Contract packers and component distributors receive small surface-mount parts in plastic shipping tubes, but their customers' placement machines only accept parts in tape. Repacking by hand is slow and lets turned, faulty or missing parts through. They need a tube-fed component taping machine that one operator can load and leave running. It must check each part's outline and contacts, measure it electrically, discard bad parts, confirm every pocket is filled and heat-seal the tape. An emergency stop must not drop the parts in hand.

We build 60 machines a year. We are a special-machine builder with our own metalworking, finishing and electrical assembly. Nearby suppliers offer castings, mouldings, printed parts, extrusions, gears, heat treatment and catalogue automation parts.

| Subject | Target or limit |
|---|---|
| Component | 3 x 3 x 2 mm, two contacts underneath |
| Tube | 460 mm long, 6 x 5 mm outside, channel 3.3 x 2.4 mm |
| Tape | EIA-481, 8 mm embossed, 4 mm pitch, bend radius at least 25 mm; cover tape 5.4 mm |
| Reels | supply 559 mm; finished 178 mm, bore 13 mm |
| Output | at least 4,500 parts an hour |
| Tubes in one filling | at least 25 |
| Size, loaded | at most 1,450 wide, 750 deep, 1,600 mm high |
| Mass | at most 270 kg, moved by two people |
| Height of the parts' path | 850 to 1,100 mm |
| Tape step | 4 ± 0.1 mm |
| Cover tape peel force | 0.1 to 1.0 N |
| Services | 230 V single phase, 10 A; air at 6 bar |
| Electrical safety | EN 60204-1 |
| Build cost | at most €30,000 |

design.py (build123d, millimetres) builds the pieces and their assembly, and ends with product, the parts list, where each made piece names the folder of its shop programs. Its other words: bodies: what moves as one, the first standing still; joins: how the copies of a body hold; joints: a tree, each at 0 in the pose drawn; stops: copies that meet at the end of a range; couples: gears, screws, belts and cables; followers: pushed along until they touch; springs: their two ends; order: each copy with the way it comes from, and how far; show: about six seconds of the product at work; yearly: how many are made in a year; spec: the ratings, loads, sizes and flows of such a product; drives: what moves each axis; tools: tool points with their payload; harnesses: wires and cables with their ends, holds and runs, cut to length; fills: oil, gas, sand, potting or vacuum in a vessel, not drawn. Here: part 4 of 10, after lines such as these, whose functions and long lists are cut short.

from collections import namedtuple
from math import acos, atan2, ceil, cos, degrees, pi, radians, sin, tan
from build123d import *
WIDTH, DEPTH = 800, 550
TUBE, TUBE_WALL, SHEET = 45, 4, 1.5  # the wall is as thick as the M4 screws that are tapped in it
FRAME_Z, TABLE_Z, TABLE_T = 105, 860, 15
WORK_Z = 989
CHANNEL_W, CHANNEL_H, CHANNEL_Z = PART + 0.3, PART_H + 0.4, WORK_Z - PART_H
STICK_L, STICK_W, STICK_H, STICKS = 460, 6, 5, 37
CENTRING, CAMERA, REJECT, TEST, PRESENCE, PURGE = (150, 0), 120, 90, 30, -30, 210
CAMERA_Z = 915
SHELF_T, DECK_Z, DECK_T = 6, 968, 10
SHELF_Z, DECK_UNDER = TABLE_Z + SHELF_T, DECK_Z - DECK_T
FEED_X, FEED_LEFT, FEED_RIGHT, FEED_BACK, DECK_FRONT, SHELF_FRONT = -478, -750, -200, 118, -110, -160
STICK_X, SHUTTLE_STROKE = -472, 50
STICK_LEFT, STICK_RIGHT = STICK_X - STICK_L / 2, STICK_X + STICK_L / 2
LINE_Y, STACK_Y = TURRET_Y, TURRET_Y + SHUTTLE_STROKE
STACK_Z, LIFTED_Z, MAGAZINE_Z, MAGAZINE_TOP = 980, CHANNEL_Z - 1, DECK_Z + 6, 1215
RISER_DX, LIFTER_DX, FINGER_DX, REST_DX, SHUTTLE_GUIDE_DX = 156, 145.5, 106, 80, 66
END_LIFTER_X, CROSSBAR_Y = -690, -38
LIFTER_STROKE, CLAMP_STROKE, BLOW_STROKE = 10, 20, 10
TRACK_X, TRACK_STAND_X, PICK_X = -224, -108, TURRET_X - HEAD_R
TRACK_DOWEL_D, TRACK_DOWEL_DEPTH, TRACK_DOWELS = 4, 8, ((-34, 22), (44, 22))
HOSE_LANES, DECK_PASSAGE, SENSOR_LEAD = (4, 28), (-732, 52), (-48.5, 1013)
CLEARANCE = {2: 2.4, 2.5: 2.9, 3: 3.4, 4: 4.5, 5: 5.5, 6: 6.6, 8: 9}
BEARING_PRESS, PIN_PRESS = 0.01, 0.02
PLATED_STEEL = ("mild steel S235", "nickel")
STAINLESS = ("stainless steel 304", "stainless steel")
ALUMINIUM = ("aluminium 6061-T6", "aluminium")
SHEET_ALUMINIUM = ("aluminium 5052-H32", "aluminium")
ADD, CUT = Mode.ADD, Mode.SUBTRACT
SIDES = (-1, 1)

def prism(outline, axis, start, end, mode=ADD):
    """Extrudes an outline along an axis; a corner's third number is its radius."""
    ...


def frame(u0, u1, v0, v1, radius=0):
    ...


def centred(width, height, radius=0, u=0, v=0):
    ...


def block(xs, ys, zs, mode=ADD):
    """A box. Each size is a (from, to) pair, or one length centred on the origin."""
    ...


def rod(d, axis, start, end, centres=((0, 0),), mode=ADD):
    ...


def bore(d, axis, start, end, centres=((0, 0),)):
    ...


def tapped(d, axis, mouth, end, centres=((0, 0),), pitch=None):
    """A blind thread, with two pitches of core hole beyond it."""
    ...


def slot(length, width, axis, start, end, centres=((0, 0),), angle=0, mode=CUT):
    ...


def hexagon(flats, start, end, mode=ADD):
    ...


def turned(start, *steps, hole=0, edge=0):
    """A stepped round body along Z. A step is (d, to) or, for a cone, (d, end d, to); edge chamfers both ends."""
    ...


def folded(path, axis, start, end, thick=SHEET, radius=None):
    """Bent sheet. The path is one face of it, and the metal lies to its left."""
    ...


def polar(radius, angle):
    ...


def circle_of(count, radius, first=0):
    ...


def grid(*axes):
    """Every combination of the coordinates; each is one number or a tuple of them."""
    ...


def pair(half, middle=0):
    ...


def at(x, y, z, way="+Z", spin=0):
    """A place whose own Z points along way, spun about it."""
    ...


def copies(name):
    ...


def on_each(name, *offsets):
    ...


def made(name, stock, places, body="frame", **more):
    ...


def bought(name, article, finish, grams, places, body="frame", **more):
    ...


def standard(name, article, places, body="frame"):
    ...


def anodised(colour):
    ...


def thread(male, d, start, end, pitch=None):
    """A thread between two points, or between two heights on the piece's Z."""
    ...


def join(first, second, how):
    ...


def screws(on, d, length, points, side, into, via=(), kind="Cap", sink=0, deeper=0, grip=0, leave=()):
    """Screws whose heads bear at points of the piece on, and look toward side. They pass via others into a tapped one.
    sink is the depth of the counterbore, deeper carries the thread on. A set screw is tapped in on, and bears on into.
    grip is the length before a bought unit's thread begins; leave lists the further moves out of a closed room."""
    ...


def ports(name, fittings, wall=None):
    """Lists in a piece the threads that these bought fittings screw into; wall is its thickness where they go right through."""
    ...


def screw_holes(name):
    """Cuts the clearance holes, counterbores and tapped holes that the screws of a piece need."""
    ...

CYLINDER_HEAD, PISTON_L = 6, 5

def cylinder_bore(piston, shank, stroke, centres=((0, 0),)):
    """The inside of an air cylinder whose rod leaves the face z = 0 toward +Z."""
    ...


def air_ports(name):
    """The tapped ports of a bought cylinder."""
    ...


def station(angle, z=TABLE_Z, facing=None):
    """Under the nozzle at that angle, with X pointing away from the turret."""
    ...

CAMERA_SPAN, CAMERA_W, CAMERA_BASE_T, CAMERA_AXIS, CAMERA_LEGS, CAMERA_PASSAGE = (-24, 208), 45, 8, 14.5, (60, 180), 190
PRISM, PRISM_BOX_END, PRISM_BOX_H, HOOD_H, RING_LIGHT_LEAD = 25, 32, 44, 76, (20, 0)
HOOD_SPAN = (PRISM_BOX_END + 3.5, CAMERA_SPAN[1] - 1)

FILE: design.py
ON_CAMERA_BASE = station(CAMERA, CAMERA_Z + CAMERA_BASE_T)


def make_camera_leg():
    half, height = CAMERA_W / 2, CAMERA_Z - TABLE_Z
    with BuildPart() as p:
        prism([(-34, 0), (34, 0), (34, 8), (half, 8, 2), (half, height), (-half, height), (-half, 8, 2), (-34, 8)], "X", -7, 7)
        slot(34, 12, "X", -7, 7, [(0, 27)], 90)
        screw_holes("Camera leg")
    return p.part


def make_camera_base():
    with BuildPart() as p:
        block(CAMERA_SPAN, CAMERA_W, (-CAMERA_BASE_T, 0))
        prism(frame(CAMERA_PASSAGE, CAMERA_SPAN[1] + 10, -15, 15, 5), "Z", -CAMERA_BASE_T, 0, CUT)  # cable passage
        screw_holes("Camera base")
    return p.part


def make_prism_box():
    with BuildPart() as p:
        block((CAMERA_SPAN[0], PRISM_BOX_END), CAMERA_W + 2 * SHEET, (0, PRISM_BOX_H))
        prism([(-16, -16, 5), (PRISM_BOX_END, -16), (PRISM_BOX_END, 16), (-16, 16, 5)], "Z", 0, 32, CUT)
        bore(26, "Z", 32, PRISM_BOX_H)
        bore(6, "Z", 32, PRISM_BOX_H, [RING_LIGHT_LEAD])
        screw_holes("Prism box")
    return p.part


def make_mirror_prism():
    half = PRISM / 2
    with BuildPart() as p:
        prism([(-half, 0), (half, 0), (half, CAMERA_AXIS - half), (-half, CAMERA_AXIS + half)], "Y", -half, half)
    return p.part


def make_ring_light(name, d, aperture):
    with BuildPart() as p:
        turned(0, (d, 17), hole=aperture)
        bore(d - 3, "Z", 10, 17)
        screw_holes(name)
    return p.part


def make_led_ring(d, aperture, count):
    with BuildPart() as p:
        turned(10, (d - 3, 12), hole=aperture)
        rod(3, "Z", 12, 16, circle_of(count, (d - 3 + aperture) / 4))
    return p.part


def make_camera():
    with BuildPart() as p:
        block((0, 42), 2 * CAMERA_AXIS, (0, 2 * CAMERA_AXIS))
        rod(27, "X", -22, 0, [(0, CAMERA_AXIS)])
        rod(18, "X", -82, -22, [(0, CAMERA_AXIS)])
        screw_holes("Camera")
    return p.part


def make_camera_hood():
    half, start, end = CAMERA_W / 2 + SHEET, HOOD_SPAN[0] - 3, HOOD_SPAN[1] + 3
    with BuildPart() as p:
        folded([(half, 0), (half, HOOD_H), (SHEET - half, HOOD_H)], "X", *HOOD_SPAN)
        folded([(end, 0), (end, HOOD_H), (start, HOOD_H), (start, 48)], "Y", 3 - half, half - 3)
        screw_holes("Camera hood")
    return p.part


def make_camera_hood_side():
    with BuildPart() as p:
        block(HOOD_SPAN, (-CAMERA_W / 2 - SHEET, -CAMERA_W / 2), (0, HOOD_H))
        screw_holes("Camera hood side")
    return p.part


RING_LIGHT = "LED ring light 48 mm, 24 V 2 W"
made("Camera leg", ALUMINIUM, [station(CAMERA) * Pos(x, 0, 0) for x in CAMERA_LEGS])
made("Camera base", ALUMINIUM, ON_CAMERA_BASE)
made("Prism box", ALUMINIUM, ON_CAMERA_BASE)
made("Camera hood", SHEET_ALUMINIUM, station(CAMERA, CAMERA_Z))
made("Camera hood side", SHEET_ALUMINIUM, on_each("Camera hood"))
bought("Mirror prism", "right-angle mirror prism 25 mm", "chrome", 23, ON_CAMERA_BASE, material="glass")
bought("Camera", "area camera 29 x 29, USB 5 V 3 W, with telecentric lens", "black paint", 130, ON_CAMERA_BASE * Pos(126, 0, 0))
bought("Ring light", RING_LIGHT, "black paint", 35, ON_CAMERA_BASE * Pos(0, 0, PRISM_BOX_H), material=ALUMINIUM[0])
bought("Ring light diodes", RING_LIGHT, "white plastic", 5, on_each("Ring light"))
join("Camera hood side", "Camera hood", "weld")  # TIG
join("Mirror prism", "Camera base", "glue")
screws("Camera leg", 4, 16, grid(0, pair(29), 8), "+Z", "Table")
for x, leg in zip(CAMERA_LEGS, copies("Camera leg")):
    screws("Camera base", 4, 12, grid(x, pair(15), -4), "+Z", leg, sink=4)
screws("Camera base", 3, 12, grid((134, 160), 0, -CAMERA_BASE_T), "-Z", "Camera", grip=CAMERA_BASE_T)
screws("Camera base", 3, 16, [(-20, 0, -CAMERA_BASE_T), *grid(22, pair(19.5), -CAMERA_BASE_T)], "-Z", "Prism box")
screws("Prism box", 3, 16, [(x, y, 32) for x, y in (polar(18.5, -35), polar(18.5, 35))], "-Z", "Ring light", grip=PRISM_BOX_H - 32)
for wall, side, way in zip(("Camera hood side", "Camera hood"), SIDES, ("-Y", "+Y")):
    screws(wall, 3, 6, grid((80, 160), side * (CAMERA_W / 2 + SHEET), CAMERA_BASE_T / 2), way, "Camera base", kind="Button", leave=((0, 0, 120), (-WIDTH, 0, 0)) if side < 0 else ())

BIN_Z, BIN_W, BIN_H, BIN_SPAN, MAGNET_SEAT = 957, 29, 29, (-22, 17), 10.1
BIN_PINS = ((-14, 9), (7, -9))


def make_bin_stand():
    seat, (back, front) = BIN_Z - TABLE_Z, BIN_SPAN
    with BuildPart() as p:
        prism([(-50, 0), (29, 0), (29, 10), (front, 10), (front, seat), (back, seat), (back, seat + BIN_H), (-38, seat + BIN_H), (-38, 10), (-50, 10)], "Y", -BIN_W / 2, BIN_W / 2)
        bore(MAGNET_SEAT, "Z", seat - 3, seat)
        bore(3 - PIN_PRESS, "Z", seat - 8, seat, BIN_PINS)
        bore(4, "Y", -BIN_W, BIN_W, [(-12, seat - 18), (8, seat - 24)])
        bore(3, "X", front - 5, front, [(0, seat - 22)])
        screw_holes("Bin stand")
    return p.part


def make_bin():
    with BuildPart() as p:
        block(BIN_SPAN, BIN_W, (0, BIN_H))
        bore(20, "X", BIN_SPAN[0] + 4, BIN_SPAN[1], [(0, BIN_H / 2)])
        prism(centred(18, BIN_W - 5, 3.2, -6), "Z", 4, BIN_H, CUT)
        bore(3.2, "Z", 0, 2.2, BIN_PINS)
        screw_holes("Bin")
    return p.part


def make_bin_window():
    with BuildPart() as p:
        prism(centred(BIN_H, BIN_W, 2), "Z", 0, 3)
        screw_holes("Bin window")
    return p.part


made("Bin stand", ALUMINIUM, [station(REJECT), station(PURGE, facing=180)])
made("Bin", PLATED_STEEL, on_each("Bin stand", Pos(0, 0, BIN_Z - TABLE_Z)))
made("Bin window", ("acrylic", "#b4b060 clear plastic"), on_each("Bin", at(BIN_SPAN[1], 0, BIN_H / 2, "+X")))
standard("Bin magnet", "MAGNET 10x3", on_each("Bin", Pos(0, 0, -3)))
join(standard("Bin pin", "ISO2338 3x8", on_each("Bin", *[Pos(x, y, -6) for x, y in BIN_PINS])), "Bin stand", "press")
join("Bin magnet", "Bin stand", "glue")
join("Bin", "Bin magnet", "magnet")
screws("Bin stand", 5, 20, grid((-44, 23), 0, 10), "+Z", "Table", deeper=4)
screws("Bin window", 2, 6, grid(pair(10.5), pair(10.5), 3), "+Z", "Bin")

TEST_TOP, SOCKET_H, PROBE_L, PROBE_WELL, TEST_HEAD_SCREWS = 973, 13, 16, 5, grid(pair(11), 70)
TEST_FACE, TEST_WEB, PROBE_TRAVEL = 29, 8, 0.5


def make_test_stand():
    back = TEST_FACE + TEST_WEB
    with BuildPart() as p:
        prism([(TEST_FACE, 0), (59, 0), (59, 10), (back, 10), (back, 80), (TEST_FACE, 80)], "Y", -19, 19)
        prism([(back, 10), (59, 10), (59, 16), (42, 80), (back, 80)], "Y", -4, 4)
        slot(9, CLEARANCE[4], "X", TEST_FACE, back, TEST_HEAD_SCREWS, 90)
        screw_holes("Test stand")
    return p.part


def make_test_head():
    with BuildPart() as p:
        prism([(-19, 0), (-19, -8), (17, -8), (17, -58), (TEST_FACE, -58), (TEST_FACE, 0)], "Y", -19, 19)
        bore(8, "Z", -8, 0)
        bore(4, "Z", -8, 0, grid((-14, 24), pair(13)))
        slot(32, 3.5, "Z", -2, 0, [(17, 0)], 90)
        screw_holes("Test head")
    return p.part


def make_test_socket():
    with BuildPart() as p:
        block(26, 18, (0, 9))
        block(10, 10, (9, SOCKET_H))
        bore(1.05, "Z", 0, SOCKET_H, grid(0, pair(1)))  # the probes are set to height in epoxy
        bore(PROBE_WELL, "Z", 0, 7)
        screw_holes("Test socket")
    return p.part


made("Test stand", ALUMINIUM, station(TEST))
made("Test head", ALUMINIUM, station(TEST, TEST_TOP))
made("Test socket", ("PEEK", "#9aa2a8 plastic"), station(TEST, TEST_TOP))
bought("Test probe", "spring contact probe 1 x 16", "gold", 0.1, [station(TEST, CHANNEL_Z + PROBE_TRAVEL - PROBE_L) * Pos(0, y, 0) for y in pair(1)])
join("Test probe", "Test socket", "glue")
screws("Test stand", 4, 14, grid((43, 53), pair(12), 6), "+Z", "Table", sink=4)
screws("Test stand", 4, 16, [(TEST_FACE + TEST_WEB, y, z) for y, z in TEST_HEAD_SCREWS], "+X", "Test head", deeper=3)
screws("Test socket", 3, 12, grid(pair(9), 0, 6), "+Z", "Test head", sink=3, deeper=2)

FORK_Z, FORK_GAP, FIBRE_Z = 975, 20, WORK_Z - 1


def make_fork_post():
    height = FORK_Z - TABLE_Z
    with BuildPart() as p:
        prism([(-5, 0), (25, 0), (25, 6), (5, 6, 2), (5, height), (-5, height)], "Y", 8, 24)
        screw_holes("Fork post")
    return p.part


def make_sensor_fork():
    inner, outer, height = FORK_GAP / 2, FORK_GAP / 2 + 3, 17
    with BuildPart() as p:
        prism([(-outer, 0), (outer, 0), (outer, height), (inner, height), (inner, 4), (-inner, 4), (-inner, height), (-outer, height)], "Y", -4, 4)
        prism([(-8, 0), (8, 0), (8, 4), (5, 4, 2.2), (5, 24), (-5, 24), (-5, 4, 2.2), (-8, 4)], "Z", 0, 4)
        bore(3, "X", -outer, outer, [(0, FIBRE_Z - FORK_Z)])
        slot(14, CLEARANCE[3], "Z", 0, 4, [(0, 15.5)], 90)
        screw_holes("Sensor fork")
    return p.part


def make_fibre_head():
    with BuildPart() as p:
        turned(-6, (3, 0), (2.2, 8))
        hexagon(5.5, 0, 1.8)
    return p.part


def fibre_heads(places):
    return bought("Fibre head", "fibre optic sensor head M3", "nickel", 1, places, threads=[thread(True, 3, 0, -6)])


made("Fork post", ALUMINIUM, station(PRESENCE, facing=0))
made("Sensor fork", ALUMINIUM, station(PRESENCE, FORK_Z, 0))
ports("Sensor fork", fibre_heads([station(PRESENCE, FIBRE_Z, 0) * at(side * (FORK_GAP / 2 + 3), 0, 0, way) for side, way in zip(SIDES, ("-X", "+X"))]), 3)
screws("Fork post", 4, 14, grid((11.5, 20), 16, 6), "+Z", "Table")
screws("Sensor fork", 3, 10, grid(0, (12, 20), 4), "+Z", "Fork post")


# ---------------------------------------------------------------- Tube feeder
# The shuttle slides the lowest tube onto the track's line, and its noses push the empty one into the trays.
# Three lifters raise the tube to the track's mouth, the clamp holds it, and the blow nozzle closes on its far end.

RISER_T, END_PLATE_T, FINGER_W, CROSSBAR_Z = 8, 10, 16, DECK_UNDER - 12
LIFTER_Z, LIFTER_SIZE, SADDLE_T = DECK_UNDER - 5, (13, 22, 43), 14
LIFTER_THREAD, SADDLE_THREAD = 10, 6
LIFTER_REACH = LIFTED_Z - SADDLE_T + SADDLE_THREAD - LIFTER_THREAD - LIFTER_Z
GUSSET_Y, GUIDE_Z, MAGAZINE_FRONT = LINE_Y + LIFTER_SIZE[0] / 2, STACK_Z + STICK_H + 0.6, -32
GUIDE_DY = STICK_W / 2 + 0.3 + 4
LIFTERS, WORKING_TUBE = ["tube lifter 1", "tube lifter 2", "tube lifter 3"], f"Component tube-{STICKS + 1}"


def make_feeder_shelf():
    with BuildPart() as p:
        prism([(FEED_LEFT, SHELF_FRONT, 3), (-47, SHELF_FRONT, 3), (-47, -45, 3), (-74, -28, 3), (-42, 28, 3), (-42, 38, 3),
               (FEED_RIGHT, 38, 3), (FEED_RIGHT, FEED_BACK, 10), (FEED_LEFT, FEED_BACK, 3)], "Z", 0, SHELF_T)
        bore(TRACK_DOWEL_D - PIN_PRESS, "Z", 0, SHELF_T, [(TRACK_STAND_X + x, LINE_Y + y) for x, y in TRACK_DOWELS])
        screw_holes("Feeder shelf")
    return p.part


def make_feeder_riser():
    with BuildPart() as p:
        block(RISER_T, (DECK_FRONT, 70), (0, DECK_UNDER - SHELF_Z))
        slot(54, 24, "X", -RISER_T / 2, RISER_T / 2, [(sum(HOSE_LANES) / 2, 15.5)])  # hose passage
        screw_holes("Feeder riser")
    return p.part


def make_deck_gusset():
    with BuildPart() as p:
        prism([(0, 0), (0, -76), (50, -76), (97, -45), (97, 0)], "Y", -RISER_T / 2, RISER_T / 2)
        screw_holes("Deck gusset")
    return p.part


def make_feeder_deck():
    with BuildPart() as p:
        prism(frame(FEED_LEFT - FEED_X, FEED_RIGHT - FEED_X, DECK_FRONT, FEED_BACK, 8), "Z", -DECK_T, 0)
        for side in SIDES:
            prism(frame(*pair(FINGER_W / 2 + 2, side * FINGER_DX), -104, -38, 3), "Z", -DECK_T, 0, CUT)
            prism(frame(*pair(13, side * (LIFTER_DX - 1.5)), DECK_FRONT - 5, -52, 3), "Z", -DECK_T, 0, CUT)
        prism(frame(END_LIFTER_X - FEED_X - 16, END_LIFTER_X - FEED_X + 30, -102, -70, 3), "Z", -DECK_T, 0, CUT)
        bore(22, "Z", -DECK_T, 0, [(DECK_PASSAGE[0] - FEED_X, DECK_PASSAGE[1])])  # hose passage
        screw_holes("Feeder deck")
    return p.part


def make_tube_rest():
    height = STACK_Z - DECK_Z
    with BuildPart() as p:
        prism([(DECK_FRONT, 0), (STACK_Y + 11, 0), (STACK_Y + 11, height), (STACK_Y - 22, height), (LINE_Y + 14, 7.5), (LINE_Y - 18, 7.5), (DECK_FRONT, 3)], "X", -5, 5)
        screw_holes("Tube rest")
    return p.part


def tube_tray(name, hand):
    length, width, height = 110, 46, 28
    with BuildPart() as p:
        folded([(-width, height), (-width, 0), (0, 0), (0, height)], "X", hand * 2 * SHEET, hand * length)
        folded([(0, 54), (0, 0), (hand * 20, 0)][::hand], "Y", 2 * SHEET - width, -2 * SHEET)
        screw_holes(name)
    return p.part


def make_left_tray():
    return tube_tray("Left tray", 1)


def make_right_tray():
    return tube_tray("Right tray", -1)


made("Feeder shelf", ("mild steel S235", "#8c8c0c paint"), Pos(0, 0, TABLE_Z))
made("Feeder riser", ALUMINIUM, [Pos(x, 0, SHELF_Z) for x in pair(RISER_DX, FEED_X)])
made("Deck gusset", ALUMINIUM, [at(FEED_X + side * (RISER_DX + RISER_T / 2), GUSSET_Y + RISER_T / 2, DECK_UNDER, spin=90 - 90 * side) for side in SIDES])
made("Feeder deck", anodised("#38383a"), Pos(FEED_X, 0, DECK_Z))
made("Tube rest", ALUMINIUM, [Pos(x, 0, DECK_Z) for x in pair(REST_DX, FEED_X)])
made("Left tray", STAINLESS, Pos(STICK_LEFT - 12, DECK_FRONT, DECK_Z - 27))
made("Right tray", STAINLESS, Pos(FEED_RIGHT - 2, DECK_FRONT, DECK_Z - 27))
screws("Feeder shelf", 5, 16, [*grid((-345, -215), 100, SHELF_T), (-345, -90, SHELF_T), (-215, -20, SHELF_T), (-90, 20, SHELF_T)], "+Z", "Table", kind="Countersunk", deeper=4)
for side, riser, gusset, inward in zip(SIDES, copies("Feeder riser"), copies("Deck gusset"), ("+X", "-X")):
    screws("Feeder shelf", 4, 16, grid(FEED_X + side * RISER_DX, (-95, -20, 55), 0), "-Z", riser, kind="Countersunk")
    screws("Feeder deck", 4, 14, grid(side * RISER_DX, (-42, 55), -4.5), "+Z", riser, sink=4.5)
    screws("Feeder deck", 4, 14, grid((side * (RISER_DX + 15), side * (RISER_DX + 73) - 19), GUSSET_Y + RISER_T / 2, -4.5), "+Z", gusset, sink=4.5)
    screws(riser, 4, 16, [(-side * RISER_T / 2, GUSSET_Y + RISER_T / 2, 28)], inward, gusset)
screws("Tube rest", 3, 10, grid(0, (-42, -92), 4), "+Z", "Feeder deck", sink=8, deeper=3)
screws("Left tray", 3, 6, grid((4.5 + 2 * SHEET, 64), -SHEET, 22), "-Y", "Feeder deck", kind="Button")
screws("Right tray", 3, 6, grid((-38, -82), -SHEET, 22), "-Y", "Feeder deck", kind="Button")

SHUTTLE_AXIS, CROSSBAR_W = DECK_UNDER - 13, 30
WIDE_BLOCK_HOLES = 21, 12  # the M3 holes of a size 9 wide guide block


def make_shuttle_crossbar():
    with BuildPart() as p:
        block(2 * FINGER_DX + FINGER_W, CROSSBAR_W, (-18, 0))
        block(24, CROSSBAR_W, (0, 7))
        tapped(6, "Y", CROSSBAR_W / 2, 3, [(0, SHUTTLE_AXIS - CROSSBAR_Z)])
        screw_holes("Shuttle crossbar")
    return p.part


def make_shuttle_finger():
    """Its notch takes one tube; the tail carries the stack while the notch is forward."""
    under, top, floor, half = DECK_Z + 4 - CROSSBAR_Z, STACK_Z + STICK_H - 0.2 - CROSSBAR_Z, STACK_Z - 0.5 - CROSSBAR_Z, STICK_W / 2 + 0.2
    with BuildPart() as p:
        prism([(-20, 0), (-10, 0), (-10, under, 2), (58, under), (58, top), (half, top), (half, floor), (-half, floor), (-half, top), (-32, top), (-32, under), (-20, under, 2)], "X", -FINGER_W / 2, FINGER_W / 2)
        screw_holes("Shuttle finger")
    return p.part


def make_shuttle_cylinder():
    with BuildPart() as p:
        prism(centred(32, 26, 3), "Z", -SHUTTLE_STROKE - 26, 0)
        cylinder_bore(16, 8, SHUTTLE_STROKE)
        air_ports("Shuttle cylinder")
        screw_holes("Shuttle cylinder")
    return p.part


def make_lifter_cylinder():
    width, depth, length = LIFTER_SIZE
    with BuildPart() as p:
        block(width, depth, (-length, 0))
        for x, y in grid(pair(width / 2), 6):
            block(pair(2, x), pair(1.5, y), (-length, 0), CUT)
        cylinder_bore(6, 4, LIFTER_STROKE)
        bore(1.5, "Z", -length, -CYLINDER_HEAD)
        air_ports("Lifter cylinder")
        screw_holes("Lifter cylinder")
    return p.part


def make_lifter_saddle():
    """Its upright rear side keeps the tube in line with the track; the bevel above leads the tube in."""
    half = STICK_W / 2 + 0.05
    with BuildPart() as p:
        prism([(-9, -SADDLE_T), (9, -SADDLE_T), (9, 2), (half + 1, 2), (half, 1), (half, 0), (-9, 0)], "X", -9, 9)
        tapped(3, "Z", -SADDLE_T, 8 - SADDLE_T)
    return p.part


WIDE_GUIDE, SHUTTLE_CYLINDER, LIFTER_CYLINDER = "miniature linear guide size 9 wide, 110 long", "air cylinder 16 x 50", "non-rotating air cylinder 6 x 10 with return spring"
bought("Shuttle rail", WIDE_GUIDE, "steel", 100, [at(x, DECK_FRONT + 56, DECK_UNDER, "-Z") for x in pair(SHUTTLE_GUIDE_DX, FEED_X)])
bought("Shuttle block", WIDE_GUIDE, "#4a86b8 paint", 40, [at(x, CROSSBAR_Y, DECK_UNDER, "-Z") for x in pair(SHUTTLE_GUIDE_DX, FEED_X)], "shuttle")
made("Shuttle crossbar", anodised("#78d890"), Pos(FEED_X, CROSSBAR_Y, CROSSBAR_Z), "shuttle", threads=[thread(False, 6, (0, 3, SHUTTLE_AXIS - CROSSBAR_Z), (0, CROSSBAR_W / 2, SHUTTLE_AXIS - CROSSBAR_Z))])
made("Shuttle finger", anodised("#9468b8"), [Pos(x, STACK_Y, CROSSBAR_Z) for x in pair(FINGER_DX, FEED_X)], "shuttle")
bought("Shuttle cylinder", SHUTTLE_CYLINDER, "#d8cc58 paint", 150, at(FEED_X, CROSSBAR_Y + CROSSBAR_W / 2 + 6, SHUTTLE_AXIS, "-Y"))
bought("Shuttle rod", SHUTTLE_CYLINDER, "steel", 35, on_each("Shuttle cylinder", Pos(0, 0, -SHUTTLE_STROKE)), "shuttle", threads=[thread(True, 6, SHUTTLE_STROKE + 6, SHUTTLE_STROKE + 15)])
bought("Lifter cylinder", LIFTER_CYLINDER, "#e0b060 paint", 30, [*(Pos(x, LINE_Y, LIFTER_Z) for x in pair(LIFTER_DX, FEED_X)), at(END_LIFTER_X, LINE_Y, LIFTER_Z, spin=90)])
bought("Lifter rod", LIFTER_CYLINDER, "steel", 4, on_each("Lifter cylinder"), LIFTERS, threads=[thread(True, 3, LIFTER_REACH, LIFTER_REACH + LIFTER_THREAD)])
